Hello,

We run machine-tending cells inside other firms' factories. We own the machines and our own fitters repair them. We need a floor-mounted six-axis industrial robot arm to load and unload machine tools, about 300 a year, in the middle price range.

It has to carry 10 kg, gripper included, with the load's centre up to 100 mm beyond the tool face. Reach is 1,468 mm from the base's turning axis to the wrist centre. It should turn at least 300° on its base, swing a full load through a quarter turn in 1.2 s at 1.1 m radius, and return to a point within 0.1 mm. With the wrist straight, the front 400 mm of the forearm must pass through a round 220 mm hatch and turn about its own length there.

Our plinths are 400 mm square on top, with four M16 anchors on a 280 mm square; the cable end may overhang at the rear. Tools follow ISO 9409-1-40-4-M6. Controller and drives stand in a separate 400 V cabinet, whose cables end in two size 16B heavy-duty connectors. We also need a 6 mm air line at the elbow. Our lift truck limits the arm to 180 kg.

The halls are dry and dusty and work three shifts: IP50 for the arm, IP54 at the wrist, where coolant splashes. After a year in store without power it must still know its position. Our fitters must be able to change a motor, belt or cable on site with hand tools and find the zero positions again without instruments. An overrun of the three large axes must not write off a main part.

We understand you have machining, sheet-metal, welding and paint shops, and outside foundries, forges, moulders, extruders, gear cutters and drive suppliers.

Regards,
Cell operations

# The design

**Where the weight acts**

The reach has to come from two links. I put the shoulder axis J2 170 mm forward of J1 and 490 mm up, make the upper arm 620 mm long, and run the forearm 660 mm to the wrist centre, 160 mm above the elbow axis J3. From J3 to the wrist is √(660² + 160²) = 679 mm, so the arm stretches to 170 + 620 + 679 = 1,469 mm. A forearm in line with J3 would be simpler, but the J3 reducer and motor would then block the passage that I want along J4.

The tool face stands 112 mm beyond J5, so the load's centre is 212 mm out. Held level, it asks 98.1 N × 0.212 m = 20.8 N m of J5, or 21.6 with the wrist's own weight. With J5 bent square, J4 sees the same. At full stretch the load alone gives J2 98.1 × 1.511 = 148 N m. With my estimate of the links, J2 holds 414 and J3 150 N m.

I consider a spring balancer at J2. A 121:1 cycloidal reducer rated at 600 N m holds the arm without one, and a spring is one more thing for the fitters to replace. The 7.2 N m motor could give 7.2 × 121 × 0.8 = 697 N m, so up to its rated 2,000 rpm the reducer sets the rating.

| Axis | Demand, N m | Rated / peak, N m | Motor speed at full axis speed |
|---|---|---|---|
| J1 | 454 in the ramps | 410 / 1,225 | 2,935 rpm |
| J2 | 414 held, 466 rms | 600 / 1,500 | 2,985 |
| J3 | 150 held, 163 rms | 167 / 412 | 3,903 |
| J4 | 21.6 held | 39 / 98 | 2,778 |
| J5 | 21.6 held, 23 rms | 31 / 70 | 4,500 |
| J6 | 9.8, load 100 mm off axis | 22 / 43 | 4,493 |

The rms figures are estimates for a cycle half spent in ramps. J1's figure takes an estimated 64 kg m² to 2.84 rad/s in 0.4 s; over the same sort of cycle that is about 320 N m rms. J3 has almost nothing in hand, so beyond 1,200 mm of reach the controller must lengthen the ramps and watch the mean torque. At full speed 1.5 kW leaves J2 465 N m and 750 W leaves J3 154, under their rms figures, so the cycle has to be checked against the motors' curves.

**Iron below, aluminium above**

At 300 a year, sand casting suits the hollow links: patterns are affordable, cores make closed boxes, and only seats, joint faces and holes need machining. Die-casting tools would have too few parts to pay for them. Base and turret are grey iron, because their weight loads neither J2 nor J3. The turret's walls are 9 mm, and its upright is a web and a flank of 12 mm. I estimate 128 MPa there at the drives' peaks, against 250 at fracture.

The upper arm is A356. I estimate the casting at 9 kg; in iron it would weigh about 24, and the extra 15 kg at 0.25 m would add 37 N m to J2. Its middle section is 108 × 94 mm with about 8 mm of wall. Even J2's full 1,500 N m there gives under 20 MPa, so stiffness and pouring set the wall. Elbow, neck, fork and wrist body are A356 too.

Each reducer's main bearings carry the link beyond it. A spigot centres the link, and a dowel in a radial slot clocks it without fighting the spigot. Six M14 on a 72 mm circle fix the arm to J2. At about 95 kN each and 0.15 friction they hold 6 × 95 × 0.15 × 36 = 3,080 N m, twice the peak. Their washers press on the casting with 222 MPa, above its yield; a ring like J3's, or proof that the preload lasts, is needed.

**Cables through the joints**

A J1 motor on the axis would save a gear pair, but the harness would have to loop round the outside of a joint that turns 330°. I put the motor 81 mm off the axis and drive a hollow reducer through gears of 25 and 83 teeth. A steel tube with a 37 mm acetal liner leads the 35 mm bundle through the middle. Pinion and wheel are case-hardened 16MnCr5, hobbed and ground.

At J2 and J3 the harness crosses in corrugated conduits on the side away from the motors, each with a rotary holder on the joint's axis, and runs inside the upper arm between them. J4 is a hollow strain-wave unit driven by a belt, with its motor beside the axis. An acetal guard tube keeps the wrist's four cables off the fast shaft, and they lie coiled in the neck to take up ±180°. Between its grips J4's run is 0.65 m long, so it twists 277° a metre; I specify cable for 360.

**A slim wrist**

The hatch rules out motors that stand out from the forearm's sides: 62 mm of fork and 98 of motor make a radius of 160, against 110. I could put them behind the elbow, but that takes two nested shafts over 600 mm long, with bearings and bevel gears for both. Two 40-frame motors across the fork weigh 0.7 kg each and cost J3 about 6 N m, which I accept.

J5 is belted directly to its reducer. For J6 I look at a motor carried on the wrist. Even starting right at the J5 axis, motor (98 mm), reducer (32) and flange (14) put the tool face 144 mm out, and both its cables must flex with J5. Instead, a belt drives a shaft on the J5 axis, and mitre gears turn the corner. The price is shims to fit at assembly, and a J6 that moves when J5 does, which the controller cancels. The J6 reducer needs a slim 62 mm case made to order.

**Overruns, zeros and repairs**

J1 to J3 each have a steel stop block sunk in a pocket, with a polyurethane cap for touches at jogging speed. In a real overrun the soft S355 post bends to spare the casting. I estimate 260 J at J1, taken in 13 mm of bend at up to 27 kN. The drive's push, up to 1,225 N m × 13/181 = 88 J more, has still to be counted in the post's size. The block is then changed.

Each joint has a 3 mm notch in both links, and one key across them finds zero. Two 2.4 Ah cells keep the encoders' turn counts at 0.3 mA. One would last 8,000 h, short of a year; two give 16,000 h. Diodes let one be changed while the other holds.

Sheet-metal lids, turned parts and die-cut gaskets are simple work. Motors, reducers, bearings, belts, mitre gears, conduits and connectors are bought.

Assembly runs upward: turret and J1 reducer onto the base, then cable tube, J1 and J2 drives, and upper arm. The forearm is built separately and joins after the elbow. The harness goes in from the base, and its slit seals and conduits close round it. Four plugs at the elbow let the forearm come off without disturbing the harness. The J4 belt is reached through a window with the motor in place. J4 to J6 are braked through their belts, so the tool must come off before a belt or motor does. A J2 or J3 motor takes its brake and input gear with it, so the arm must be propped first. A makeshift prop can slip and drop the arm on the fitter, so each arm must come with a brace that bolts across J2 and J3 in whatever pose a dead motor leaves them, and holds twice their estimated 414 and 150 N m; its seats on the castings have to be worked out.

**Against the brief**

- Load: 10 kg at 100 mm is held within every drive's rated torque. J3's 163 of 167 N m in a hard cycle is to be tested.
- Reach: met, 1,469 mm against 1,468, also at J3's upper limit of 75°, which is 1.4° short of straight.
- Base turn: met, 330° against 300°.
- Quarter turn: 90/163 + 0.4 = 0.95 s against 1.2; met by calculation.
- Return within 0.1 mm: to be tested. The J1 gears' 0.08 mm of backlash alone is 0.06 mm at the tool face at full reach.
- Hatch: met; the fork with its covers turns within about 181 mm of the 220.
- Plinth, tool face, connectors and air: met. The foot is 330 mm square with its anchors on 280, and the connector box overhangs.
- Mass: budget 140 kg; the pieces add up to nearer 157. Either is under 180, to be weighed.
- IP50 and IP54: to be tested.
- Three shifts: not shown. Cycloidal reducers are commonly rated for 6,000 h, about a year of this, and J3's works near its rating. Reducer, belt and cable lives and the turret's fatigue must be worked out, and J3's reducer enlarged if it falls short.
- A year without power: met by calculation, 1.8 years from fresh cells.
- Repair and zeroing on site: missed for the J2 and J3 motors, which can't be changed safely without the brace; the rest is provided for, to be tried by a fitter.
- Overrun: missed where the wrist can hit the turret, the base or the connector box; the stops are to be tested on J1 to J3.
- Price: not costed.

Two weak spots remain. J4 to J6 have only the controller's limits. J4 running on would tear the wrist's cables, so a way to stop it has to be found. With J2 forward and J3 folded down the wrist can hit the turret, the base or, with J1 turned to the rear, the connector box, which the controller must also prevent. In an overrun the controller has already failed, so a stop must keep the wrist clear of all three with J2 fully forward. I estimate that a fixed one would have to hold J3 at 35° below its zero instead of 85°, with the bend of the posts counted. The wrist centre could then come no nearer to J2 than 734 mm, against 218, and at shoulder height no nearer to J1 than 904. I don't take that much room from a machine-tending arm unasked. Either J3 gets a lower stop that moves in only as J2 goes forward, whose linkage has to be worked out, or the buyer must say how near to the base the cells work.

The model that follows has neither the brace nor such a stop. Both hold up its release: the first guards the fitter, the second the castings.

design.py (build123d, millimetres) builds the pieces and their assembly, and ends with product, the parts list, where each made piece names the folder of its shop programs. Its other words: bodies: what moves as one, the first standing still; joins: how the copies of a body hold; joints: a tree, each at 0 in the pose drawn; couples: gears, screws, belts and cables; cables: drawn only; order: each copy with the way it comes from, and how far; show: about six seconds of the product at work; stands: false if it is held, hung or bolted down; mounted: what a wall, door or bench holds; yearly: how many are made in a year; spec: the ratings, loads, sizes and flows of such a product; drives: what moves each axis; tools: tool points with their payload; unit: two parts of one bought reducer or screw. Part 1 of 5:

FILE: design.py
"""Six-axis industrial robot arm: 10 kg payload, 1,468 mm reach."""

import math
from functools import cache
from typing import NamedTuple

from build123d import *


CUT, KEEP = Mode.SUBTRACT, Mode.INTERSECT


def sin(degrees):
    return math.sin(math.radians(degrees))


def cos(degrees):
    return math.cos(math.radians(degrees))


# ---------------------------------------------------------------- faces, patterns and features
# A face is a plane whose normal points out of the metal. The arm reaches toward -x; the motors of J2 and J3 are on the near side, -y.

def top(z, x=0, y=0):
    return Plane((x, y, z), (1, 0, 0), (0, 0, 1))


def under(z, x=0, y=0):
    return Plane((x, y, z), (1, 0, 0), (0, 0, -1))


def far(y, x=0, z=0):
    return Plane((x, y, z), (1, 0, 0), (0, 1, 0))


def near(y, x=0, z=0):
    return Plane((x, y, z), (1, 0, 0), (0, -1, 0))


def rear(x, y=0, z=0):
    return Plane((x, y, z), (0, 1, 0), (1, 0, 0))


def front(x, y=0, z=0):
    return Plane((x, y, z), (0, 1, 0), (-1, 0, 0))


def ring(count, circle, start=0):
    return [(circle / 2 * cos(start + 360 * k / count), circle / 2 * sin(start + 360 * k / count)) for k in range(count)]


def grid(xs, ys):
    return [(x, y) for x in xs for y in ys]


def both(size):
    return -size, size


class Bore(NamedTuple):
    """Round steps (diameter, depth) into a face; a step of depth 0 is the facing cut. Seats fit a part, and have a lead-in. An island is left standing in the middle."""
    face: Plane
    steps: list
    seats: tuple = ()
    island: float = 0


class Flat(NamedTuple):
    """A milled face or pocket with round corners."""
    face: Plane
    w: float
    h: float
    r: float = 10
    depth: float = 0


class Holes(NamedTuple):
    """A pattern of holes: "drill", "ream" and "tap through" go through; "flat drill", "blind drill", "blind ream" and "tap" are blind. Spot: (diameter, depth) of a counterbore."""
    face: Plane
    at: list
    d: float
    depth: float
    kind: str = "drill"
    spot: tuple = ()


class Notch(NamedTuple):
    """A zero mark: a slot milled along a radius of the face. At zero, one key lies in the notches of both links."""
    face: Plane
    angle: float
    start: float
    end: float
    depth: float = 4

    @property
    def plane(self):
        return Plane(self.face.origin, self.face.x_dir * cos(self.angle) + self.face.y_dir * sin(self.angle), self.face.z_dir)


class PinSlot(NamedTuple):
    """A blind slot along the face's -x radius. Its flanks take a dowel, and its length leaves the centring to the spigot."""
    face: Plane
    radius: float
    width: float
    depth: float


class Pin(NamedTuple):
    """The dowel that clocks a link on a reducer's output. Where no anvil can back the output, it is not pressed but pushed in by hand, and the link shuts it in."""
    d: float
    length: float
    radius: float
    pressed: bool = True

    @property
    def proud(self):
        return self.length / 2 - 1

    @property
    def seat(self):
        return Holes(under(0), [(-self.radius, 0)], self.d - TIGHT * self.pressed, self.length - self.proud, "flat drill")

    def slot(self, face):
        return PinSlot(face, self.radius, self.d + PIN_PLAY, self.proud + PIN_ROOM)


PITCH = {3: 0.5, 4: 0.7, 5: 0.8, 6: 1, 8: 1.25, 10: 1.5, 12: 1.75, 14: 2}
CORE = {3: 2.5, 4: 3.3, 5: 4.2, 6: 5, 8: 6.8, 10: 8.5, 12: 10.2, 14: 12}
CLEAR = {3: 3.4, 4: 4.5, 5: 5.5, 6: 6.6, 8: 9, 10: 11, 14: 15.5}
HEAD = {3: (5.5, 2.5), 4: (7, 3), 5: (8.5, 4), 6: (10, 5), 8: (13, 6), 10: (16, 8), 14: (21, 12)}  # ISO 4762: head and key
STOCK, OVER, LEAD, DRAFT = 2, 5, 0.5, 1.5  # machining stock, height of a facing cut, lead-in chamfer, degrees of draft
PLAY, LID_T, PLATE_T, PRINT = 0.05, 3, 5, 30  # running play a side, sheet lids, plates that carry plugs, length of a core print
GASKET_T, CABLE_SEAL_T, SQUEEZE = 1, 8, 0.8  # flat rubber, and the share of its thickness that is left when fitted
GASKET_SET, CABLE_SEAL_SET = SQUEEZE * GASKET_T, SQUEEZE * CABLE_SEAL_T
JIG_POINT = 0.3  # a 118 degree drill's point, in diameters
SNUG, TIGHT = 0.01, 0.02  # interference of small bearing rings; of large ones, dowels and plugs
PIN_PLAY, PIN_ROOM = 0.02, 0.5  # a dowel's play between the flanks of its slot; its room each way along the slot, and over its end
NOTCH_W, SLIT = 3, 0.3  # width of the zero marks, and of the slits that let a line into a cable seal

# ---------------------------------------------------------------- axes
J2_X, J2_Z, UPPER_ARM, ELBOW_RISE, FOREARM, FLANGE_OUT = -170, 490, 620, 160, 660, 112
POSE = {"J1": 0, "J2": 15, "J3": 9, "J4": 0, "J5": -90, "J6": 0}
LIMITS = {"J1": (-165, 165), "J2": (-95, 70), "J3": (-85, 75), "J4": (-180, 180), "J5": (-115, 115), "J6": (-360, 360)}
GROUND = Location()
ARM = Pos(J2_X, 0, J2_Z) * Rot(0, POSE["J2"], 0)
ELBOW = ARM * Pos(0, 0, UPPER_ARM) * Rot(0, POSE["J3"], 0)
FORE = ELBOW * Pos(0, 0, ELBOW_RISE)
WRIST = FORE * Pos(-FOREARM, 0, 0)


# ---------------------------------------------------------------- bought drives, to catalogue sizes
class Servo(NamedTuple):
    """Flange face at z = 0, shaft toward +z, sockets toward +x. Lengths: stator housing, brake, encoder cap."""
    name: str
    frame: float
    pilot: float
    circle: float
    screw: int
    flange: float
    shaft: tuple
    key: float
    lengths: tuple
    cap: float
    stalk: float
    grams: int

    @property
    def holes(self):
        return ring(2 if self.frame == 40 else 4, self.circle, 45)


J1_SERVO = Servo("AC servo motor 110 frame 1.5 kW 400 V 4.8 N m 3000 rpm, shaft seal, 24 V brake, 17-bit multi-turn encoder", 110, 95, 130, 8, 12, (19, 45), 6, (100, 42, 44), 82, 4, 6200)
J2_SERVO = Servo("AC servo motor 130 frame 1.5 kW 400 V 7.2 N m 2000 rpm (3000 top), 24 V brake, 17-bit multi-turn encoder", 130, 110, 145, 8, 12, (22, 55), 6, (106, 44, 46), 86, 32, 7800)
J3_SERVO = Servo("AC servo motor 80 frame 750 W 2.4 N m 3000 rpm (5000 top), 24 V brake, 17-bit multi-turn encoder", 80, 70, 90, 6, 8, (19, 35), 6, (84, 36, 28), 0, 0, 3000)
J4_SERVO = Servo("AC servo motor 60 frame 400 W 1.27 N m 3000 rpm, 24 V brake, 17-bit multi-turn encoder", 60, 50, 70, 5, 6.5, (14, 28), 5, (60, 28, 26), 56, 0, 1500)
WRIST_SERVO = Servo("AC servo motor 40 frame 150 W 0.48 N m 3000 rpm (6000 top), 24 V brake, 17-bit multi-turn encoder", 40, 30, 46, 4, 5, (8, 25), 3, (52, 24, 22), 0, 0, 700)
MOTOR_PILOT, MOTOR_COLLAR, SHAFT_SCREW = 3, 8, 6
KEY_OUT, KEY_ROOM = {3: 1.2, 5: 2, 6: 2.5}, 0.3  # DIN 6885: how far a key of that width stands out of its shaft, and the room over it
SOCKET_D, SOCKET_L, ROUND_PLUG = 22, 8, (28, 42)
PLUG, PLUG_BOSS = (16, 20, 14), 3
POWER_NOSE, SIGNAL_NOSE, NOSE_L = (8, 12), (5, 15), 3  # the plugs' inserts: one is too thick for the other's socket, and the other too wide


class Cycloid(NamedTuple):
    """Output face at z = 0, motor toward +z. Case and flange: from, to. Screw rings: count, circle, size."""
    name: str
    ratio: float
    outside: float
    pilot: float
    case: tuple
    flange: tuple
    carrier: float
    length: float
    hollow: float
    case_screws: tuple
    out_screws: tuple
    pin: Pin
    grams: int

    @property
    def case_ring(self):
        return ring(*self.case_screws[:2], 180 / self.case_screws[0])

    @property
    def out_ring(self):
        return ring(*self.out_screws[:2])


J1_UNIT = Cycloid("hollow cycloidal reducer RV-50C, 32.54:1, 490 N m", 32.54, 222, 182, (6, 62), (22, 44), 150, 68, 66, (8, 208, 8), (9, 120, 10), Pin(10, 20, 60), 14600)
J2_UNIT = Cycloid("cycloidal reducer RV-60N, 121:1, 600 N m", 121, 183, 153, (10, 62), (18, 42), 128, 70, 38, (16, 168, 8), (6, 72, 14), Pin(10, 20, 54), 8900)
J3_UNIT = Cycloid("cycloidal reducer RV-20E, 105:1, 167 N m", 105, 145, 124, (8, 58), (16, 36), 100, 65, 32, (16, 133, 6), (6, 55, 10), Pin(8, 16, 42), 4700)
J4_UNIT = "hollow strain wave reducer size 25, 50:1, 39 N m, with crossed-roller bearing and seals"
J5_UNIT = "high-torque strain wave reducer size 17, 100:1, 31 N m, with input shaft, crossed-roller bearing and seals"
J6_UNIT = "strain wave reducer size 17, 80:1, 22 N m, in a slim case with crossed-roller bearing and seal"
J4_RATIO, J5_RATIO, J6_RATIO = 50, 100, 80
J4_OUT_D, J4_OUT_T, J4_CASE_D, J4_LENGTH, J4_SHAFT = 110, 12, 85, 44, (29, 38, 72)
J4_OUT_RING, J4_CASE_RING, J4_SHAFT_RING = ring(12, 102, 15), ring(12, 74, 15), ring(6, 33.5)
J5_OUT_D, J5_CASE_D, J5_FLANGE_D, J5_FLANGE, J5_SEAT = 48, 63, 79, (28, 36), 32
J5_OUT_RING, J5_CASE_RING = ring(7, 21), ring(6, 71)  # the output is tapped to order, so that a key reaches it through the far bearing; its seven M5 hold 100 N m by friction
J6_OUT_D, J6_PILOT, J6_CASE_D, J6_GAP, J6_LENGTH, J6_SEAT, CUP_D = 44, (20, 3), 62, 1.5, 32, 6, 43  # the output's face and its recess; the gap before the case; CUP_D: the flexspline of size 17
J6_OUT_CIRCLE = 35  # eight M4 on it hold 120 N m by friction
J6_OUT_RING, J6_CASE_RING = ring(8, J6_OUT_CIRCLE, 22.5), ring(8, 54, 22.5)  # the case has the screw circle of the catalogue's circular spline
J4_PIN, J5_PIN, J6_PIN = Pin(4, 12, 51), Pin(4, 8, 16.5, pressed=False), Pin(5, 12, J6_OUT_CIRCLE / 2, pressed=False)
CENTRE_BEARING, WRIST_BEARING, SHAFT_BEARING = (55, 72, 9), (30, 42, 7), (8, 19, 6)  # 6811, 6806, 698: bore, outside, width
CENTRE_SEAT, WRIST_SEAT, SHAFT_SEAT = CENTRE_BEARING[1] + 0.02, WRIST_BEARING[1] - SNUG, SHAFT_BEARING[1] - SNUG
CENTRE_FLOAT = 0.3  # the centre gear's outer rings slide in their seats, and have this much end float
J1_SEAL, J2_SEAL, J3_SEAL, J5_SEAL = (45, 62, 8), (36, 52, 7), (30, 47, 7), (30, 42, 6)
CORD, GROOVE = 2, (1.6, 2.65)  # O-rings: cord; depth and width of their grooves
PILOT_RINGS = {"J1": 175, "J2": 145, "J3": 118}  # free bores of those on the reducers' pilots: stretched on, to ISO 3601-2, they stay in their grooves as they enter the seats

# ---------------------------------------------------------------- the lines of the harness: diameter, and radius and angle in the bundle
LINES = {"J1 power": (8, 13.7, 67), "J1 signal": (5, 12.2, 22), "J2 power": (8, 13.7, 112), "J2 signal": (5, 12.2, 157), "J3 power": (7, 0, 0), "J3 signal": (5, 8, 225),
         "J4 power": (6, 8, 270), "J4 signal": (5, 8, 315), "J5 power": (6, 8, 180), "J5 signal": (5, 8, 45), "J6 power": (6, 8, 135), "J6 signal": (5, 8, 90), "air": (6, 8, 0),
         "arm earth": (3.5, 11.1, 292.5), "base earth": (3.5, 0, 0)}
TRUNK_Z, CABLE_GRIP, DUCT_PITCH = 56, 0.6, (12, 30)  # the bundle's height in the base; the seals' holes are smaller than the lines, and stand in two rows in the duct
DUCT_ROWS = [("J5 power", "J3 signal", "J4 power", "J3 power", "arm earth", "J4 signal", "air"), ("base earth", "J2 signal", "J6 power", "J2 power", "J6 signal", "J1 power", "J5 signal", "J1 signal")]
DUCT_LANES = {name: (DUCT_PITCH[0] * (k - (len(row) - 1) / 2), v) for row, v in zip(DUCT_ROWS, both(DUCT_PITCH[1] / 2)) for k, name in enumerate(row)}
FORE_LANES = dict(zip(("J5 signal", "J6 signal", "J6 power", "J5 power"), ring(4, 16, 45)))
CONDUIT, CONDUIT_BEND, LOOP_DROOP, LOOP_LEG = (29, 34.5), 70, 75, 10  # bore and outside; its radius of bend; the elbow's loop hangs back by this angle, and has two straight legs
GLAND_THREAD, GLAND_HOLE, GLAND_FLOOR, GLAND_SOCKET, GLAND_BORE, GLAND_NUT = 40, 40.5, 10, 12, 26, (50, 6)
SLEEVE_D, SLEEVE_SOCKET, SLEEVE_FLOOR, SLEEVE_COLLAR, SLEEVE_PLAY = 41, 16, 2, (45, 4), 0.2  # the rotary holders' sleeve, and its running clearance a side

# ---------------------------------------------------------------- hard stops of J1 to J3: a block sunk in a pocket, with a buffer on its post, meets a cast lug at each end of the range
# At full load, reach and speed, with the fall, J1, J2 and J3 bring 260, 200 and 100 J: it takes these in 13, 10 and 6 mm, at 27, 24 and 21 kN.
# The lugs' roots then carry 165 MPa at most, where the iron breaks at 250 and the aluminium at 230.
STOP, STOP_R, STOP_AT = (66, 26, 12), 8, grid(both(22), (0,))  # its foot lies flush in the pocket
STOP_SUNK, STOP_PAD = STOP[2], (86, 44)  # and the pads round the upper arm's pockets
STOP_POST, POST_R, STOP_LEVER = (12, 18, 32), 3, 24  # thickness along the travel, width and height; radius of its corners and root; how far above the root the lugs end
BUFFER_WALL, BUFFER_H, BUFFER_GRIP, STOP_PAST = 3, 18, 0.3, 1.5  # a cap; it touches so many degrees beyond the range
BUFFER = (STOP_POST[0] + 2 * BUFFER_WALL, STOP_POST[1] + 2 * BUFFER_WALL, POST_R + BUFFER_WALL)
LUG_BLENDS = {"J2": 12, "J3": 10}  # at the lugs' roots
STOP_ANGLES = {axis: (LIMITS[axis][0] - STOP_PAST, LIMITS[axis][1] + STOP_PAST) for axis in ("J1", "J2", "J3")}

# ---------------------------------------------------------------- base
FOOT, FOOT_T, RELIEF_W, RELIEF_H = 330, 18, 64, 4
DRUM_R, DRUM_H, IRON_WALL, DECK = 158, 184, 9, (98, 112)
RIB_ANGLE, RIB_W, RIB_R, RIB_BLEND = 76, 30, 166, 8
DUCT_X, DUCT_W, DUCT_H, DUCT_WINDOW, DUCT_EDGE, DUCT_BLEND = 200, 184, 150, (110, 80), 7, 14
J1_OUT_Z, J1_BOLT_Z, BELLY_Z, BELLY_D, STOP_X, J1_LUG_Z = 118, 100, 12, 292, 181, 187
STOP_Z = J1_LUG_Z - STOP_LEVER
TUBE_D, TUBE_BORE, TUBE_PILOT, TUBE_FLANGE, TUBE_TOP, LINER_BORE, LINER_HEAD = 45, 41, 48, (72, 4), 244, 37, (49, 8)
DRAIN_ANGLE, DRAIN_R, DRAIN_Z, DRAIN_PLUG = 100, 43, 109, 14  # J1's grease leaves under the reducer, and through a rib of the deck to the far side
BOX_Z, BOX_H, BOX_W, BOX_FLARE_X, BOX_X, BOX_WALL, BOX_END = 74, 128, 260, 245, 330, 5, 10
BOX_SCREWS = grid(both(70), both(28))
BASE_FEET = Flat(under(0), FOOT + 10, FOOT + 10)
BASE_BELLY = Bore(under(0), [(BELLY_D, BELLY_Z)])
BASE_BOLT_FACE = Bore(under(J1_BOLT_Z), [(144, 0), (TUBE_PILOT + 2 * GROOVE[1], GROOVE[0])])  # the tube's flange presses its O-ring into this recess
BASE_RIM = Bore(top(DRUM_H), [(2 * RIB_R + 8, 0)])
BASE_SEAT = Bore(top(J1_OUT_Z + 4), [(180, 0), (J1_UNIT.carrier, 4), (TUBE_PILOT, 23)], (J1_UNIT.carrier, TUBE_PILOT))
BASE_STOP_POCKET = Flat(Plane((STOP_X, 0, STOP_Z), (0, 1, 0), (0, 0, 1)), *STOP[:2], STOP_R, STOP_SUNK)
BASE_BACK = Flat(rear(DUCT_X, 0, DUCT_H / 2), DUCT_W + 20, DUCT_H + 10)
BASE_ANCHORS = Holes(under(0), grid(both(140), both(140)), 18, FOOT_T)  # for M16 anchors
BASE_SPOTS = Holes(top(FOOT_T), BASE_ANCHORS.at, 34, STOCK, "flat drill")
BASE_DOWELS = Holes(under(0), grid(both(152), both(106)), 8, FOOT_T, "ream")
BASE_BOLTS = Holes(under(J1_BOLT_Z), J1_UNIT.out_ring, CLEAR[10], J1_OUT_Z - J1_BOLT_Z + 7)
BASE_TUBE_TAPS = Holes(under(J1_BOLT_Z), ring(4, 62, 45), 4, 10, "tap")
BASE_BELLY_TAPS = Holes(under(BELLY_Z), ring(6, 276, 30), 4, 10, "tap through")
BASE_STOP_TAPS = Holes(BASE_STOP_POCKET.face.offset(-STOP_SUNK), STOP_AT, 8, STOP_Z - STOP_SUNK - DUCT_H + IRON_WALL, "tap through")
BASE_BOX_TAPS = Holes(rear(DUCT_X, 0, BOX_Z), BOX_SCREWS, 6, 12, "tap through")
BASE_PIN, BASE_MARK = J1_UNIT.pin.slot(top(J1_OUT_Z)), Notch(top(DRUM_H), RIB_ANGLE, DRUM_R + 2, RIB_R + 3)
BASE_EARTH_ANGLE = 20
BASE_EARTH = Holes(under(J1_BOLT_Z), ring(1, 90, BASE_EARTH_ANGLE), 6, 10, "tap")
DRAIN_FACE = Plane((*ring(1, 2 * DRUM_R + 3, DRAIN_ANGLE)[0], DRAIN_Z), (-sin(DRAIN_ANGLE), cos(DRAIN_ANGLE), 0), (cos(DRAIN_ANGLE), sin(DRAIN_ANGLE), 0))
BASE_DRAIN = [Holes(top(J1_OUT_Z), ring(1, 2 * DRAIN_R, DRAIN_ANGLE), 8, J1_OUT_Z - DRAIN_Z - 1), Holes(DRAIN_FACE, [(0, 0)], CORE[DRAIN_PLUG], DRUM_R - DRAIN_R + 1, "blind drill"),
              Holes(DRAIN_FACE, [(0, 0)], DRAIN_PLUG, 16, "tap")]

# ---------------------------------------------------------------- connector box
PANEL, PANEL_X, PANEL_Y = (68, 112), 288, 131
BOX_FRONT = Flat(front(DUCT_X, 0, BOX_Z), DUCT_W + 20, BOX_H + 20)
BOX_SEAL_SEAT = Flat(BOX_FRONT.face, DUCT_WINDOW[0] + 14, DUCT_WINDOW[1] + 14, 18, CABLE_SEAL_SET)
BOX_BACK = Flat(rear(BOX_X, 0, BOX_Z), BOX_W + 30, BOX_H + 20)
BOX_PANEL_PAD = Flat(far(PANEL_Y, PANEL_X, BOX_Z), 100, BOX_H + 10)
BOX_WINDOW = Flat(far(PANEL_Y, PANEL_X, BOX_Z), 56, 90, 6, 9)
BOX_BOLTS = Holes(rear(DUCT_X + BOX_END + STOCK, 0, BOX_Z), BOX_SCREWS, CLEAR[6], BOX_END + 2 * STOCK, spot=(13, STOCK))
BOX_PLATE_TAPS = Holes(rear(BOX_X, 0, BOX_Z), grid((-116, 0, 116), both(54)), 5, BOX_END, "tap through")
BOX_PANEL_TAPS = Holes(far(PANEL_Y, PANEL_X, BOX_Z), grid(both(22), both(50)), 4, 9, "tap through")
BOX_EARTH = Holes(rear(DUCT_X + BOX_END + 3 * STOCK, 0, BOX_Z), [(-72, 0)], 6, BOX_END + 3 * STOCK, "tap through", (18, STOCK))  # on a boss
BOX_MOUTH, BOX_CORNER, BOX_TABS = (228, 94, 14), 8, ((-58, 0, 58), 28, 10, 10)  # tabs on its rear edge: places, width, height, depth
CONNECTOR, CONNECTOR_CUT, CONNECTOR_HOLES, CONNECTOR_AT = (43, 113), (35, 86), grid(both(16), both(51.5)), grid(both(40), (0,))  # size 16B bulkhead housings, upright
CONNECTOR_LEVERS, INSERT_L = 57, 16  # their width over the levers; how far the inserts reach in
AIR_AT, EARTH_AT, UNION_THREAD, UNION_HOLE, UNION_NUT = (-95, 22), (-95, -22), 12, 12.5, (17, 4)
CELL_D, CELL_L, CELL_Y, STRAP_T, STRAP_W, STRAP_SPAN = 14.5, 50, 16, 2, 24, 44
BOARD, BOARD_Y, BOARD_HOLES, STANDOFF = (52, 28, 1.6), -28, [(-21.5, 8), (21.5, 8)], (4.2, 8)
BOARD_PLUGS, BOARD_OUT = [(-9, 5), (9, 5)], (0, -9)  # JST PH for the cells, and JST XH for the encoders' lead, so that neither fits the other's place

# ---------------------------------------------------------------- turret
BOWL_Z, BOWL_R, BULGE_X, BULGE_Z, RIM_Z, FLOOR_T = 186, 158, 75, 200, 340, 11
FLARE = [(0, 0, 190, 156, 155), (-105, 19, 444, 165, 156)]  # x, y, z and half axes of its lower and upper ellipse
RIM_CENTRE, RIM_SWEEP = (-60, 10), [(-54, 339), (-81, 341), (-108, 349), (-128, 362), (-145, 382), (-158, 405), (-167, 429), (-174, 452)]  # the near rim: angle and height
DISC_R, DISC_Y, WEB_T, FLANK_X, J2_PAD, J2_MOTOR_Y, J2_OUT_Y = 105, (45, 105), 12, -68, 146, 10, 114
GUSSET_X, GUSSET_Z = -20, 280  # toe and top of the gusset that ties the upright's web to the gear dome
SIDE_PAD_X, SIDE_PAD_Z, SIDE_PAD, SIDE_PAD_Y, SIDE_PAD_PITCH, PORT_D, PORT_Z = 29, 262, (22, 104), 167, 102, 44, 245
J1_LUG, J1_LUG_H, MARK_Z, KNOB = (140, 194), 110, 206, (35, 278, 18, -214)  # the stop lug: from, to, and its height; the zero ribs; a boss at y, z, its diameter and end
KNOB_RIB = (-194, 200, 30, 26)  # under that boss, and joined to the lug: its front, its underside, its middle and its width
DISC_BOSS = (-95, -10, 14, 8)  # on the disc: x and z from J2, diameter, height
J2_STOP_Y, J3_STOP_Y = 112, 81  # the upper arm's two stop pads
J2_LUG, J2_LUG_Y = (70, 134, 22, 58), (50, J2_STOP_Y - STOP_LEVER)  # the two stop lugs stand on the solid disc, behind the reducer's flange: from, to, thickness at tip and root
TURRET_PARTING, COVER_X = KNOB[1], 62
MODULE, PINION_TEETH, WHEEL_TEETH, BACKLASH, MOTOR_ANGLE = 1.5, 25, 83, 0.08, -135  # each gear gives half of the backlash
J1_MOTOR_Z, WHEEL_Z, WHEEL_T, WHEEL_BORE, WHEEL_DISH, WHEEL_RING = 246, 198, 14, 60, (86, 6), ring(6, 73)
PINION_W, PINION_L, PINION_HUB, GEAR_ROOF_Z = 17, 41, 30, 216
GEAR_CENTRES = MODULE * (PINION_TEETH + WHEEL_TEETH) / 2
J1_MOTOR_XY = (GEAR_CENTRES * cos(MOTOR_ANGLE), GEAR_CENTRES * sin(MOTOR_ANGLE))
J1_PAD_FACE = top(J1_MOTOR_Z, *J1_MOTOR_XY).rotated((0, 0, MOTOR_ANGLE))
J1_CASE_Z, J2_CASE_Y = J1_OUT_Z + J1_UNIT.flange[1], J2_OUT_Y - J2_UNIT.flange[1]
J1_SEAL_Z, DOME_Z, J2_SEAL_Y = 235, 226, 27
TURRET_J1_BORE = Bore(under(J1_CASE_Z), [(244, 0), (J1_UNIT.pilot, 20), (156, 28), (138, GEAR_ROOF_Z - J1_CASE_Z), (CENTRE_SEAT, GEAR_ROOF_Z + CENTRE_BEARING[2] + CENTRE_FLOAT - J1_CASE_Z),
                                        (J1_SEAL[1], J1_SEAL_Z - J1_CASE_Z), (TUBE_D + 3, 88)], (J1_UNIT.pilot, CENTRE_SEAT, J1_SEAL[1]))
TURRET_J1_PAD = Flat(J1_PAD_FACE, J1_SERVO.frame + 4, J1_SERVO.frame + 4, 12)
TURRET_PINION_BORE = Bore(J1_PAD_FACE, [(J1_SERVO.pilot, MOTOR_PILOT + GROOVE[0]), (46, 59)], (J1_SERVO.pilot,))
TURRET_RIM = Flat(top(RIM_Z, 150), 200, 330)
TURRET_J2_BORE = Bore(far(DISC_Y[1], J2_X, J2_Z), [(2 * DISC_R + 8, 0), (J2_UNIT.outside + 2, DISC_Y[1] - J2_CASE_Y), (J2_UNIT.pilot, 54), (140, 63), (100, 75)], (J2_UNIT.pilot,))
TURRET_J2_PAD = Flat(near(J2_MOTOR_Y, J2_X, J2_Z), J2_PAD + 4, J2_PAD + 4, 22)
TURRET_J2_PILOT = Bore(near(J2_MOTOR_Y, J2_X, J2_Z), [(J2_SERVO.pilot, 5), (J2_SEAL[1], J2_SEAL_Y - J2_MOTOR_Y), (42, 21)], (J2_SERVO.pilot, J2_SEAL[1]))
SIDE_FACES = [near(-SIDE_PAD_Y, SIDE_PAD_X, SIDE_PAD_Z), far(SIDE_PAD_Y, SIDE_PAD_X, SIDE_PAD_Z)]
SIDE_HOLES = grid(both(SIDE_PAD_PITCH / 2), both(32))
TURRET_SIDE_PADS = [Flat(face, 150, 130) for face in SIDE_FACES]
TURRET_PORTS = [Bore(side(y, SIDE_PAD_X, PORT_Z), [(PORT_D, 24)]) for side, y in ((near, -SIDE_PAD_Y), (far, SIDE_PAD_Y))]
TURRET_SIDE_TAPS = [Holes(face, SIDE_HOLES, 8, 21, "tap through") for face in SIDE_FACES]
TURRET_J1_TAPS = Holes(under(J1_CASE_Z), J1_UNIT.case_ring, 8, 20, "tap")
TURRET_J1_MOTOR_TAPS = Holes(J1_PAD_FACE, J1_SERVO.holes, 8, 15, "tap")
TURRET_J2_TAPS = Holes(far(J2_CASE_Y, J2_X, J2_Z), J2_UNIT.case_ring, 8, 18, "tap")
TURRET_J2_MOTOR_TAPS = Holes(TURRET_J2_PAD.face, J2_SERVO.holes, 8, 15, "tap")
TURRET_COVER_TAPS = Holes(top(RIM_Z, BULGE_X), [(156 * cos(a), 156 * sin(a)) for a in range(-90, 91, 45)], 4, 10, "tap")
TURRET_J1_GREASE = Holes(top(DOME_Z), ring(1, 112, -20), 10, DOME_Z - GEAR_ROOF_Z, "tap through")  # the inlet
TURRET_J2_GREASE = [Holes(side(J2_X + way * J2_PAD / 2, 36, J2_Z - way * 16), [(0, 0)], 10, 28, "tap through") for side, way in ((front, -1), (rear, 1))]
J2_MARK_ANGLE = 45  # behind upright
TURRET_J1_MARK = Notch(under(BOWL_Z + 1), -RIB_ANGLE, BASE_MARK.start, BASE_MARK.end)
TURRET_J2_MARK = Notch(TURRET_J2_BORE.face, J2_MARK_ANGLE - 90, DISC_R - 5, DISC_R + 3)

# ---------------------------------------------------------------- upper arm: origin on J2, z along it
ARM_ROWS = [(0, 128, 116, 210), (120, 126, 116, 216), (330, 108, 104, 198), (520, 92, 84, 169), (620, 88, 83, 141)]  # z, width, near and far face
ARM_ROOM = [(10, 96, 145, 202), (120, 108, 127, 207), (330, 92, 112, 190), (520, 75, 95, 158), (612, 62, 104, 128)]
ARM_PARTING, ARM_EDGE, HUB_Y, HUB_BOSS, ELBOW_HUB_R, ELBOW_HUB_Y = 128, 8, (108, 156), (66, 216), (58, 48), (80, 150)
J2_BOLT_Y, J3_BOLT_Y, J3_OUT_Y, ARM_POCKETS, PORT_BOSS, STOP_BOSS = 134, 97, 84, (106, 76), 22, 28
J3_MARK_ANGLE, MARK_EAR = -30, (77, 14)  # an ear on the elbow hub carries the mark: its reach and width
STOP_FACES, LID_FACES = [near(J2_STOP_Y, 0, 124), near(J3_STOP_Y, 0, UPPER_ARM - 92)], [far(HUB_BOSS[1]), far(ELBOW_HUB_Y[1], 0, UPPER_ARM)]
ARM_J2_SEAT = Bore(near(HUB_Y[0]), [(J2_UNIT.carrier, J2_OUT_Y - HUB_Y[0])], (J2_UNIT.carrier,), PORT_BOSS)
ARM_J3_SEAT = Bore(near(ELBOW_HUB_Y[0], 0, UPPER_ARM), [(2 * ELBOW_HUB_R[0] + 4, 0), (J3_UNIT.carrier, J3_OUT_Y - ELBOW_HUB_Y[0])], (J3_UNIT.carrier,), PORT_BOSS)
ARM_J2_MOUTH = Bore(LID_FACES[0], [(2 * HUB_BOSS[0] + 4, 0)])
ARM_J3_MOUTH = Bore(LID_FACES[1].offset(4), [(2 * ELBOW_HUB_R[1] + 2, 4)])
ARM_FLOORS = [Bore(far(J2_BOLT_Y), [(ARM_POCKETS[0] - 4, 0)], island=PORT_BOSS), Bore(far(J3_BOLT_Y, 0, UPPER_ARM), [(ARM_POCKETS[1] - 2, 0)], island=PORT_BOSS)]
ARM_STOP_POCKETS = [Flat(face, *STOP[:2], STOP_R, STOP_SUNK) for face in STOP_FACES]
ARM_J2_BOLTS = Holes(far(J2_BOLT_Y), J2_UNIT.out_ring, CLEAR[14], J2_BOLT_Y - J2_OUT_Y)
ARM_J3_BOLTS = Holes(far(J3_BOLT_Y, 0, UPPER_ARM), J3_UNIT.out_ring, CLEAR[10], J3_BOLT_Y - J3_OUT_Y)
ARM_LID_TAPS = [Holes(LID_FACES[0], ring(4, 119, 45), 4, 9, "tap"), Holes(LID_FACES[1], ring(4, 86, 45), 4, 9, "tap")]
ARM_STOP_TAPS = [Holes(face.offset(-STOP_SUNK), STOP_AT, 8, STOP_BOSS - STOP_SUNK, "tap through") for face in STOP_FACES]
ARM_GREASE = [Holes(floor.face.offset(STOCK), [(0, 0)], 8, depth, "tap through") for floor, depth in zip(ARM_FLOORS, (29, 21))]  # grease outlets, threaded for a drain hose; they hold the arm for machining
ARM_CLIP_TAP = Holes(front(-45, 126, 535), [(0, 0)], 8, 10, "tap through")
ARM_EARTH_ANGLE = 30
ARM_EARTH = Holes(far(J2_BOLT_Y), ring(1, 88, ARM_EARTH_ANGLE), 6, 10, "tap")
ARM_PINS = [J2_UNIT.pin.slot(near(J2_OUT_Y)), J3_UNIT.pin.slot(near(J3_OUT_Y, 0, UPPER_ARM))]
ARM_MARKS = [Notch(near(HUB_Y[0]), 90 - J2_MARK_ANGLE, TURRET_J2_MARK.start, TURRET_J2_MARK.end), Notch(ARM_J3_SEAT.face, J3_MARK_ANGLE, MARK_EAR[0] - 5, MARK_EAR[0] + 3)]

# ---------------------------------------------------------------- elbow housing: origin on J3, -x along the forearm
BARREL_R, BARREL_Y, RECESS_R, J3_SEAL_Y = 78, (-45, 68), 60, 13
J3_LUG, J3_LUG_Y, J3_LUG_END = (30, 101, 24, 56), J3_STOP_Y - STOP_LEVER, 98  # the two stop lugs, as those of J2; both run down the barrel to the parting
ELBOW_WEB, ELBOW_WEB_Y = [(-64, 30), (-97, 89), (-97, 150), (-25, 150), (-25, 94), (20, 94), (38, 55)], (-43, 62)
WEB_ROOM, WEB_ROOM_Y = [(-48, 20), (-89, 91), (-89, 97), (70, 97), (70, 70), (0, 70), (0, 20)], [((-35, 20), 68), ((20, 36), 81)]  # its outline; spans and the barrel's radius in each
WING_X, WING_Z, WING_Y = (-97, -25), (89, 160), 162
J4_NOSE_R, J4_X, J4_OUT_X, J4_WALL_X, BELT_CASE_Y, BELT_CASE_H, J4_PLATE_T = 62, (-100, -22), -104, -50, -102, 92, 6
CROWN, CROWN_Z = (-94, -42, 26), 226
CASE_GUSSET = [(-40, -88, 78), (-70, -78, 84), (-98, -60, 96)]  # under the belt case: y, front face, underside
J4_TEETH, J4_PITCH, J4_CENTRES, J4_PULLEY_X, J4_PULLEY_W, BELT_ROOM_R = (30, 40), 5, 64.5, -36.5, 11, (44, 29)  # 305-5M belt
J4_SLIDE, J4_WINDOW, J4_COVER_T, J4_COVER_EDGE = (4, 1), (41, -24), 2, -30  # the motor slides in and out; the plate's window: radius and edge
GUARD_D, GUARD_BORE, GUARD_FLANGE, GUARD_END_X = 27, 24, (44, 3), -5
WING_LID_T, WING_LID_BEND, WING_END, RETURN_X, RETURN_Y = 4, 6, 120, 53, 80  # the wing lid is bent back on itself, to carry the wrist harness's sockets
GUIDE_AT, UNION_AT = (80, 124.5), (25, 124.5)  # on that lid
SOCKETS_AT = {f"{axis} {kind}": (x, z) for kind, z in (("power", 110), ("signal", 139)) for axis, x in (("J5", 67), ("J6", 93))}
PANEL_THREAD, PANEL_HOLE, PANEL_NUT, PANEL_FLANGE, PANEL_NECK, PANEL_TAIL = 16, 16.5, (19, 3), (20, 3), 10, 14  # the wrist harness's sockets
M12, M12_L, M12_PLUG_L, M12_POWER_D, M12_SIGNAL_D = 12, 8, 40, 16, 15  # IEC 61076-2-111 and -101; beside the three other cables, a plug needs 23 of the guard tube's bore
J3_CASE_Y = J3_OUT_Y - J3_UNIT.flange[1]
ELBOW_J3_BORE = Bore(far(BARREL_Y[1]), [(2 * BARREL_R + 4, 0), (J3_UNIT.outside + 1, BARREL_Y[1] - J3_CASE_Y), (J3_UNIT.pilot, 43), (106, 50)], (J3_UNIT.pilot,))
ELBOW_MOUTH = Bore(near(BARREL_Y[0]), [(2 * BARREL_R + 4, 0)])
ELBOW_J3_PILOT = Bore(near(0), [(2 * RECESS_R - 4, 0), (J3_SERVO.pilot, 4), (J3_SEAL[1], J3_SEAL_Y), (36, 19)], (J3_SERVO.pilot, J3_SEAL[1]))
ELBOW_J4_BORE = Bore(front(J4_X[0], 0, ELBOW_RISE), [(2 * J4_NOSE_R + 4, 0), (J4_OUT_D + 2, 24), (J4_CASE_D, J4_OUT_X + J4_LENGTH - J4_X[0]), (44, 53)], (J4_CASE_D,))
ELBOW_BACK = Flat(rear(J4_X[1], -20, ELBOW_RISE), 176, 2 * J4_NOSE_R + 4)
ELBOW_J4_FLOOR = Bore(rear(J4_WALL_X, 0, ELBOW_RISE), [(86, 0)])
ELBOW_WING_FACE = Flat(far(WING_Y, sum(WING_X) / 2, sum(WING_Z) / 2), 84, 84)
ELBOW_WING_BORE = Bore(ELBOW_WING_FACE.face, [(52, 90)])  # the wing is cast solid, to feed the housing
ELBOW_LUG_END = Flat(rear(J3_LUG_END, J3_LUG_Y / 2), J3_LUG_Y + 12, 44)
ELBOW_J3_TAPS = Holes(far(J3_CASE_Y), J3_UNIT.case_ring, 6, 17, "tap")
ELBOW_J3_MOTOR_TAPS = Holes(near(0), J3_SERVO.holes, 6, 12, "tap")
ELBOW_GREASE = Holes(near(0), [(0, -47), (0, 47)], 10, 18, "tap through")
ELBOW_J4_BOLTS = Holes(ELBOW_J4_FLOOR.face, J4_CASE_RING, CLEAR[4], 13)
ELBOW_PLATE_TAPS = Holes(rear(J4_X[1], 0, ELBOW_RISE), grid((-90, -48), both(39)), 4, 10, "tap")
ELBOW_COVER_TAPS = Holes(ELBOW_PLATE_TAPS.face, grid((-14,), both(50)) + grid((36,), both(37)), 4, 10, "tap")
ELBOW_WING_TAPS = Holes(ELBOW_WING_FACE.face, grid(both(27), both(26.5)), 4, 9, "tap")
ELBOW_CROWN_TAPS = Holes(top(CROWN_Z, -55), grid((0,), both(14)), 6, 9, "tap")
J4_MARK_ANGLE = 45  # above the far side
ELBOW_J3_MARK = Notch(ELBOW_J3_BORE.face, -J3_MARK_ANGLE, ARM_MARKS[1].start, ARM_MARKS[1].end)
ELBOW_J4_MARK = Notch(ELBOW_J4_BORE.face, -J4_MARK_ANGLE, J4_NOSE_R - 3.5, J4_NOSE_R + 3)

# ---------------------------------------------------------------- forearm: origin on J4 above J3, -x along it
FORE_H, NECK_EDGE, LIGHT_WALL, NECK_X, WAIST_X, WAIST_R, NECK_R, JOINT_X, JOINT_WALL = 100, 24, 6, -101, -163, 49, 58.5, -345, 14
NECK_SHOULDER = 12  # the neck's four corners step down to its waist over this length
NECK_SHOULDER_WALL = 8  # along the axis: the core follows the corners, so that no heavy place is left in them
FORK_Y, GAP_Y, GAP_X, FORK_CORNER, LEDGE_Y, FORK_ROOM_Y, THROAT_D = 62, 45, -555, 26, 50, 42, 40
COVER_H, COVER_EDGE, COVER_WALL, COVER_SEAT, COVER_LINE, GASKET_W = 20, 17, 4, 6, 44.5, 11
WRIST_TEETH, WRIST_PITCH, WRIST_PULLEY_Y, WRIST_PULLEY_W, BELT_CENTRES = 30, 3, 64, 10, {"J5": 244.5, "J6": 172.5}  # 579-3M and 435-3M belts
MOTOR_PLATE, MOTOR_PLATE_SLOTS, SLOT_TRAVEL = (50, 76, 4), grid(both(14), both(32)), 11  # slid inward, a motor lets its belt pass over the pulley's flange
BAY_X, BAY, WINDOW, CHEEK_X, CHEEK = -445, (160, 80), (146, 48), -572, (76, 70, 11, 11)  # the motor bays, and pockets that lighten the cheeks
MITRE_MOUNT, MITRE_SHIM = 24, (8, 14, 0.5)  # the mitre gears' mounting distance; a DIN 988 shim behind each, picked from 0.1 to 0.9 at assembly, sets the mesh
CARTRIDGE_D, CARTRIDGE_FLANGE_D, CARTRIDGE_SPAN, CARTRIDGE_RING, J5_OUT_Y = WRIST_BEARING[0] - 0.02, 43, (MITRE_MOUNT + MITRE_SHIM[2], 56, 60), ring(4, 36.5, 45), -26
CARTRIDGE_BORE, CARTRIDGE_ROOM = WRIST_BEARING[0], 30.5  # in the wrist; and in the fork, where the cartridge lines up on the wrist's bearing before it is screwed tight
COVER_SCREWS = [(-FOREARM - COVER_LINE * cos(45), z) for z in both(COVER_LINE * sin(45))] + grid((-600, -490, -385), both(COVER_LINE))
JOINT_SCREWS, JOINT_DOWELS, JOINT_DOWEL_PROUD = ring(4, 67, 45), ring(2, 72), 8  # inside the neck
FORK_SIDES = {"J5": (near, -1), "J6": (far, 1)}
NECK_SEAT = Bore(rear(NECK_X), [(2 * NECK_R + 8, 0), (J4_OUT_D, NECK_X - J4_OUT_X), (GUARD_FLANGE[0], NECK_X - J4_OUT_X + GUARD_FLANGE[1]), (30, 21)], (J4_OUT_D, GUARD_FLANGE[0]))
NECK_FRONT = Flat(front(JOINT_X), FORE_H + 16, FORE_H + 16)
NECK_ACCESS = Holes(rear(J4_OUT_X), JOINT_SCREWS, 20, J4_OUT_X - JOINT_X - JOINT_WALL, "flat drill")  # ways for the driver, which end in the seats of the fork screws
NECK_TAPS = Holes(rear(J4_OUT_X), J4_OUT_RING, 4, 10, "tap")
NECK_BOLTS = Holes(front(JOINT_X), JOINT_SCREWS, CLEAR[6], JOINT_WALL + 1)
NECK_DOWEL = Holes(front(JOINT_X), JOINT_DOWELS[:1], 6, JOINT_WALL + 1, "ream")  # one dowel centres the fork, and the other clocks it in a slot
NECK_SLOT = PinSlot(front(JOINT_X), JOINT_DOWELS[0][0], 6 + PIN_PLAY, JOINT_DOWEL_PROUD + PIN_ROOM)
NECK_PIN, NECK_MARK = J4_PIN.slot(rear(J4_OUT_X)), Notch(NECK_SEAT.face, J4_MARK_ANGLE, NECK_R - 1, NECK_R + 3)
FORK_BACK = Flat(rear(JOINT_X), 2 * FORK_Y + 16, FORE_H + 16)
FORK_SEAL_SEAT = Bore(FORK_BACK.face, [(THROAT_D + 12, CABLE_SEAL_SET)])
FORK_TAPS = Holes(rear(JOINT_X), JOINT_SCREWS, 6, 13, "tap")
FORK_DOWELS = Holes(rear(JOINT_X), JOINT_DOWELS, 6 - TIGHT, 10, "blind ream")
FORK_FACES = {j: Flat(side(way * FORK_Y, -528), 384, FORE_H + 16) for j, (side, way) in FORK_SIDES.items()}
FORK_BAYS = {j: Flat(side(way * FORK_Y, BAY_X), *BAY, 11, FORK_Y - LEDGE_Y) for j, (side, way) in FORK_SIDES.items()}
FORK_CHEEKS = {j: Flat(side(way * FORK_Y, CHEEK_X), *CHEEK) for j, (side, way) in FORK_SIDES.items()}
FORK_MARK = Notch(top(FORE_H / 2, -FOREARM), 90, GAP_Y - 3, GAP_Y + 2.5, 9)
FORK_COVER_TAPS = {j: Holes(side(way * FORK_Y), COVER_SCREWS, 4, 11, "tap") for j, (side, way) in FORK_SIDES.items()}
FORK_MOTOR_TAPS = {j: Holes(side(way * LEDGE_Y, BELT_CENTRES[j] - FOREARM), MOTOR_PLATE_SLOTS, 4, LEDGE_Y - FORK_ROOM_Y, "tap through") for j, (side, way) in FORK_SIDES.items()}
FORK_BORES = {"J5": Bore(near(-FORK_Y, -FOREARM), [(J5_FLANGE_D + 1, FORK_Y + J5_OUT_Y - J5_FLANGE[0]), (J5_CASE_D, 19)], (J5_CASE_D,)),
              "J6": Bore(far(FORK_Y, -FOREARM), [(CARTRIDGE_FLANGE_D + 1, FORK_Y - CARTRIDGE_SPAN[1]), (CARTRIDGE_ROOM, 19)], (CARTRIDGE_ROOM,))}
FORK_BORE_TAPS = {"J5": Holes(near(J5_OUT_Y - J5_FLANGE[0], -FOREARM), J5_CASE_RING, 4, 11, "tap through"), "J6": Holes(far(CARTRIDGE_SPAN[1], -FOREARM), CARTRIDGE_RING, 3, 12, "tap through")}
COVER_FACE = Flat(under(0, -528), 384, FORE_H + 16)
COVER_BOLTS = Holes(top(COVER_H), COVER_SCREWS, CLEAR[4], COVER_H, spot=(11, COVER_H - COVER_SEAT))

# ---------------------------------------------------------------- wrist: origin on J5, J6 along -z
WRIST_R, WRIST_Y, NOSE_R, NOSE_Z, J6_OUT_Z, WRIST_BOLT_Y, WRIST_BEARING_Y = 44, 43, 34, 66, 98, -21, 29
SHAFT_D, SHAFT_SPAN, SHAFT_COLLAR, SHAFT_KEY, SHAFT_KEYS = 8, (11, 73.5), 11, (3, 8), (18, 68.7)  # the keys: side, as on the motors and in the stock gears and pulleys of this bore, and length; their middles
MITRE_MODULE, MITRE_TEETH, MITRE_FACE, MITRE_HUB, MITRE_SCREW = 1, 25, 5, (20, 15, 23), 19
FLANGE_D, FLANGE_RECESS, FLANGE_CIRCLE = 50, (25, 7), 40  # ISO 9409-1-40-4-M6
FLANGE_PILOT, FLANGE_SPOT = J6_PILOT[1] - 0.5, (7.5, 4.5)  # its boss in the reducer's output; the counterbores that sink the screws under the tool's face
WRIST_J5_BORE = Bore(near(-WRIST_Y), [(2 * WRIST_R + 8, 0), (J5_CASE_D + 3, 13), (J5_OUT_D, WRIST_Y + J5_OUT_Y)], (J5_OUT_D,))
WRIST_FAR_BORE = Bore(far(WRIST_Y), [(2 * WRIST_R + 8, 0), (WRIST_SEAT, WRIST_Y - WRIST_BEARING_Y), (38, WRIST_Y - WRIST_BOLT_Y)], (WRIST_SEAT,))
WRIST_J6_BORE = Bore(under(-NOSE_Z), [(2 * NOSE_R + 8, 0), (CARTRIDGE_FLANGE_D, NOSE_Z - CARTRIDGE_SPAN[1]), (CARTRIDGE_BORE, NOSE_Z - 10)], (CARTRIDGE_FLANGE_D, CARTRIDGE_BORE))
WRIST_BOLTS = Holes(near(J5_OUT_Y), J5_OUT_RING, CLEAR[5], WRIST_BOLT_Y - J5_OUT_Y)
WRIST_CARTRIDGE_TAPS = Holes(under(-CARTRIDGE_SPAN[1]), CARTRIDGE_RING, 3, 8, "tap")
WRIST_J6_TAPS = Holes(under(-NOSE_Z), J6_CASE_RING, 3, 12, "tap")
WRIST_GREASE = [Holes(side(WRIST_R), [(0, 0)], 6, WRIST_R - 18, "tap through") for side in (top, rear)]  # inlet and outlet
WRIST_PIN, WRIST_MARK = J5_PIN.slot(near(J5_OUT_Y)), Notch(far(WRIST_Y), 180, WRIST_R - 2, WRIST_R + 3)
FLANGE_T = FLANGE_OUT - J6_OUT_Z
FLANGE_WEB = FLANGE_T - FLANGE_RECESS[1]

FLANGE_TAPS = Holes(top(FLANGE_T), ring(4, FLANGE_CIRCLE, 45), 6, FLANGE_T, "tap through")
FLANGE_DOWEL = Holes(top(FLANGE_T), ring(1, FLANGE_CIRCLE), 6, FLANGE_T, "ream")
FLANGE_BOLTS = Holes(top(FLANGE_T), J6_OUT_RING, CLEAR[4], FLANGE_T, spot=FLANGE_SPOT)
FLANGE_PIN, FLANGE_MARK = J6_PIN.slot(under(0)), Notch(under(0), 180, FLANGE_D / 2 - 1, FLANGE_D / 2 + 3)


# ---------------------------------------------------------------- modelling steps, used inside BuildPart
def spin(plane, profile, mode=Mode.ADD):
    """Revolves (radius, height) points about the plane's normal."""
    with BuildSketch(Plane(plane.origin, plane.x_dir, -plane.y_dir)) as section:
        Polygon(*profile, align=None)
    return revolve(section.sketch, Axis(plane.origin, plane.z_dir), mode=mode)


def rod(plane, d, start, end, mode=Mode.ADD, bore=0):
    return spin(plane, [(bore / 2, start), (d / 2, start), (d / 2, end), (bore / 2, end)], mode)


def block(xs, ys, zs, mode=Mode.ADD):
    with Locations((sum(xs) / 2, sum(ys) / 2, sum(zs) / 2)):
        Box(abs(xs[1] - xs[0]), abs(ys[1] - ys[0]), abs(zs[1] - zs[0]), mode=mode)


def oblong(plane, w, h, r=0):
    with BuildSketch(plane) as outline:
        RectangleRounded(w, h, r) if r else Rectangle(w, h)
    return outline.sketch


def pad(plane, w, h, r, height, mode=Mode.ADD, draft=0):
    """A rectangle with round corners, raised from the plane."""
    if not draft:
        return extrude(oblong(plane, w, h, r), height, plane.z_dir, mode=mode)
    less = 2 * abs(height) * sin(draft) / cos(draft)
    return loft([oblong(plane, w, h, r), oblong(plane.offset(height), w - less, h - less, r)], ruled=True, mode=mode)


def parted(plane, w, h, r, below, above, mode=Mode.ADD):
    """A block that tapers both ways from the parting plane."""
    slope = 2 * sin(DRAFT) / cos(DRAFT)
    return loft([oblong(plane.offset(z), w - slope * abs(z), h - slope * abs(z), r) for z in (below, 0, above)], ruled=True, mode=mode)


def slot(plane, start, end, width, height, mode=CUT):
    """A slot with round ends, whose centres lie on the plane's x axis."""
    with BuildSketch(on(plane, (start + end) / 2, 0)) as outline:
        SlotCenterToCenter(end - start, width)
    extrude(outline.sketch, height, plane.z_dir, mode=mode)


def prism(plane, corners, height, taper=0):
    with BuildSketch(plane) as outline:
        Polygon(*corners, align=None)
    extrude(outline.sketch, abs(height), plane.z_dir * math.copysign(1, height), taper=taper)


def lug_outline(angle, way, inner, outer, tip, root, grown=0):
    """A stop lug, about its axis. Its flank lies flat on the buffer when the post stands at `angle`, having turned `way`."""
    flank = BUFFER[0] / 2 - grown
    corners = [(inner, flank), (outer, flank), (outer, flank + tip), (inner, flank + root)]
    return [(u * cos(angle) - way * v * sin(angle), u * sin(angle) + way * v * cos(angle)) for u, v in corners][::way]


def stop_lugs(plane, ends, size, hub, blend, height, taper=0):
    """Two lugs, at ends (angle, way), blended into the hub that they stand on."""
    with BuildSketch(plane) as outline:
        Circle(hub - 0.5)
        for angle, way in ends:
            Polygon(*lug_outline(angle, way, *size, lean(abs(height), taper)), align=None)
        fillet([v for v in outline.vertices() if math.hypot(v.X, v.Y) < hub and abs(v.Y) > 0.01], blend)
    extrude(outline.sketch, abs(height), plane.z_dir * math.copysign(1, height), taper=taper)


def on(plane, x, y, z=0):
    """The plane moved to a point of its own."""
    return Plane(plane.from_local_coords((x, y, z)), plane.x_dir, plane.z_dir)


def tip(d):
    """Length of a 140 degree drill point."""
    return d / 2 * sin(20) / cos(20)


def drilled_depth(holes):
    return holes.depth + (3 * PITCH[holes.d] if holes.kind == "tap" else 2)


def hole_profile(holes):
    r = holes.d / 2
    points = [(0, OVER), (holes.spot[0] / 2, OVER), (holes.spot[0] / 2, -holes.spot[1]), (r, -holes.spot[1])] if holes.spot else [(0, 1), (r, 1)]
    if holes.kind in ("tap", "blind ream"):
        core, deep = CORE[holes.d] if holes.kind == "tap" else holes.d - 0.2, drilled_depth(holes)
        return points + [(r, -holes.depth), (core / 2, -holes.depth), (core / 2, -deep), (0, -deep - tip(core))]
    end = holes.depth + (holes.kind != "flat drill")
    return points + [(r, -end), (0, -end - JIG_POINT * holes.d * (holes.kind == "blind drill"))]


def bore_profile(bore):
    points, mouth = [(bore.island / 2, OVER)], OVER
    for d, depth in bore.steps:
        if d in bore.seats:
            edge = min(mouth, 0)
            points += [(d / 2 + LEAD, mouth)] * (mouth > edge) + [(d / 2 + LEAD, edge), (d / 2, edge - LEAD)]
        else:
            points.append((d / 2, mouth))
        points.append((d / 2, mouth := -depth))
    return points + [(bore.island / 2, mouth)]


def machine(*features):
    """Cuts bores, flats, notches, slots and hole patterns from the piece in hand."""
    for feature in features:
        if isinstance(feature, Bore):
            spin(feature.face, bore_profile(feature), CUT)
        elif isinstance(feature, Flat):
            pad(feature.face.offset(-feature.depth), feature.w, feature.h, feature.r, feature.depth + OVER, CUT)
        elif isinstance(feature, Notch):
            slot(feature.plane.offset(-feature.depth), feature.start, feature.end, NOTCH_W, feature.depth + 1)
        elif isinstance(feature, PinSlot):
            slot(feature.face.offset(-feature.depth), -feature.radius - PIN_ROOM, PIN_ROOM - feature.radius, feature.width, feature.depth + 1)
        else:
            tool = spin(Plane.XY, hole_profile(feature), Mode.PRIVATE)
            with Locations(*seats(feature.face, feature.at)):
                add(tool, mode=CUT)


def cored(bore, steps):
    """The core for the first steps of a bore: smaller by the stock, with its print."""
    points, mouth = [(0, PRINT)], PRINT
    for d, depth in [step for step in bore.steps if step[1]][:steps]:
        points += [(d / 2 - STOCK, mouth), (d / 2 - STOCK, mouth := STOCK - depth)]
    spin(bore.face, points + [(0, mouth)])


def seats(plane, points, lift=0):
    return [plane.location * Pos(x, y, lift) for x, y in points]


def screws(holes, lift=0):
    """Where the screws of a hole pattern bear."""
    return seats(holes.face, holes.at, lift)


# ---------------------------------------------------------------- castings: skin, the room that the core forms, and the machined piece
def lean(height, degrees=1):
    return height * sin(degrees) / cos(degrees)


def base_drum():
    """The drum, with its two ribs and the duct blended into it."""
    def upright(edges):
        return [e for e in edges if e.bounding_box().size.Z > DUCT_H / 2]

    with BuildPart() as drum:
        pad(top(RELIEF_H, DUCT_X / 2 + 20), DUCT_X - 40 + 2 * (STOCK + 2), DUCT_W + 4, 8, DUCT_H - RELIEF_H, draft=1)
        fillet(drum.faces().sort_by(Axis.Z)[-1].edges(), DUCT_EDGE)
        spin(Plane.XY.rotated((0, 0, 180)), [(0, RELIEF_H), (DRUM_R + lean(DRUM_H), RELIEF_H), (DRUM_R, DRUM_H + STOCK), (0, DRUM_H + STOCK)])
        fillet(upright(drum.edges(Select.NEW)), DUCT_BLEND)
        for angle in both(RIB_ANGLE):
            pad(on(top(RELIEF_H).rotated((0, 0, angle)), RIB_R - 15, 0), 30, RIB_W + 4, 6, DRUM_H + STOCK - RELIEF_H, draft=1)
            fillet(upright(drum.edges(Select.NEW)), RIB_BLEND)
    return drum.part


@cache
def base_skin():
    with BuildPart() as base:
        pad(top(RELIEF_H), FOOT, FOOT, 6, FOOT_T - RELIEF_H, draft=2)
        foot = (FOOT - RELIEF_W) / 2 - 1
        for x, y in grid(both((RELIEF_W + foot) / 2), both((RELIEF_W + foot) / 2)):
            pad(under(RELIEF_H, x, y), foot, foot, 5, RELIEF_H + STOCK, draft=3)
        add(base_drum())
        pad(top(DUCT_H - DUCT_EDGE, 173), 54, STOP[0] + 36, 6, STOP_Z - DUCT_H + DUCT_EDGE, draft=2)
        cup = DRUM_R - IRON_WALL
        spin(Plane.XY, [(0, DRUM_H + 5), (cup, DRUM_H + 5), (cup - 2, DECK[1] + 4), (cup - 6, DECK[1]), (90, DECK[1]), (86, J1_OUT_Z + 4 + STOCK), (0, J1_OUT_Z + 4 + STOCK)], CUT)
        pad(on(top(DECK[1] - 1).rotated((0, 0, DRAIN_ANGLE)), 118, 0), 70, 24, 3, 9, draft=3)
    return base.part


@cache
def base_room():
    with BuildPart() as room:
        inner, lip = DRUM_R - IRON_WALL + 1, BELLY_Z + 10
        spin(Plane.XY, [(0, -PRINT), (BELLY_D / 2 - STOCK, -PRINT), (BELLY_D / 2 - STOCK, BELLY_Z - STOCK), (130, BELLY_Z - STOCK), (130, lip), (inner, lip), (inner, DECK[0] - 5), (inner - 5, DECK[0]), (0, DECK[0])])
        block((100, DUCT_X - 12), both(DUCT_W / 2 - IRON_WALL), (lip, DECK[0] - 5))
        with BuildSketch(top(DECK[0] - 6)):
            with Locations((DUCT_X - 12, 0)):
                Rectangle(70, DUCT_W - 2 * IRON_WALL, align=(Align.MAX, Align.CENTER))
            Circle(DRUM_R + 2, mode=CUT)
        extrude(amount=DUCT_H - IRON_WALL - DECK[0] + 6)
        pad(rear(DUCT_X - 14, 0, BOX_Z), *DUCT_WINDOW, 12, 16 + PRINT)
    return room.part


def make_base():
    with BuildPart() as base:
        add(base_skin())
        add(base_room(), mode=CUT)
        machine(BASE_FEET, BASE_BELLY, BASE_BOLT_FACE, BASE_RIM, BASE_SEAT, BASE_STOP_POCKET, BASE_BACK, BASE_MARK)
        machine(BASE_ANCHORS, BASE_SPOTS, BASE_DOWELS, BASE_BOLTS, BASE_TUBE_TAPS, BASE_BELLY_TAPS, BASE_STOP_TAPS, BASE_BOX_TAPS, BASE_PIN, BASE_EARTH, *BASE_DRAIN)
    return base.part


def box_section(x, w, wall=0):
    return oblong(rear(x, 0, BOX_Z), w - 2 * wall, BOX_H - 2 * wall - 2 * lean(BOX_X - x), BOX_CORNER - wall)


@cache
def connector_box_skin():
    with BuildPart() as box:
        loft([box_section(DUCT_X - STOCK, DUCT_W - 6), box_section(BOX_FLARE_X, BOX_W - 3), box_section(BOX_X + STOCK, BOX_W)], ruled=True)
        pad(front(BOX_X + STOCK, PANEL_Y - 2, BOX_Z), 10, PANEL[1] + 4, 0, PANEL[0] + 12, draft=1)  # seat of the battery panel
        middles, width, height, depth = BOX_TABS
        for y in middles:
            pad(front(BOX_X + STOCK, y, BOX_Z + BOX_H / 2), width, 2 * height, 3, depth + STOCK, draft=3)
    return box.part
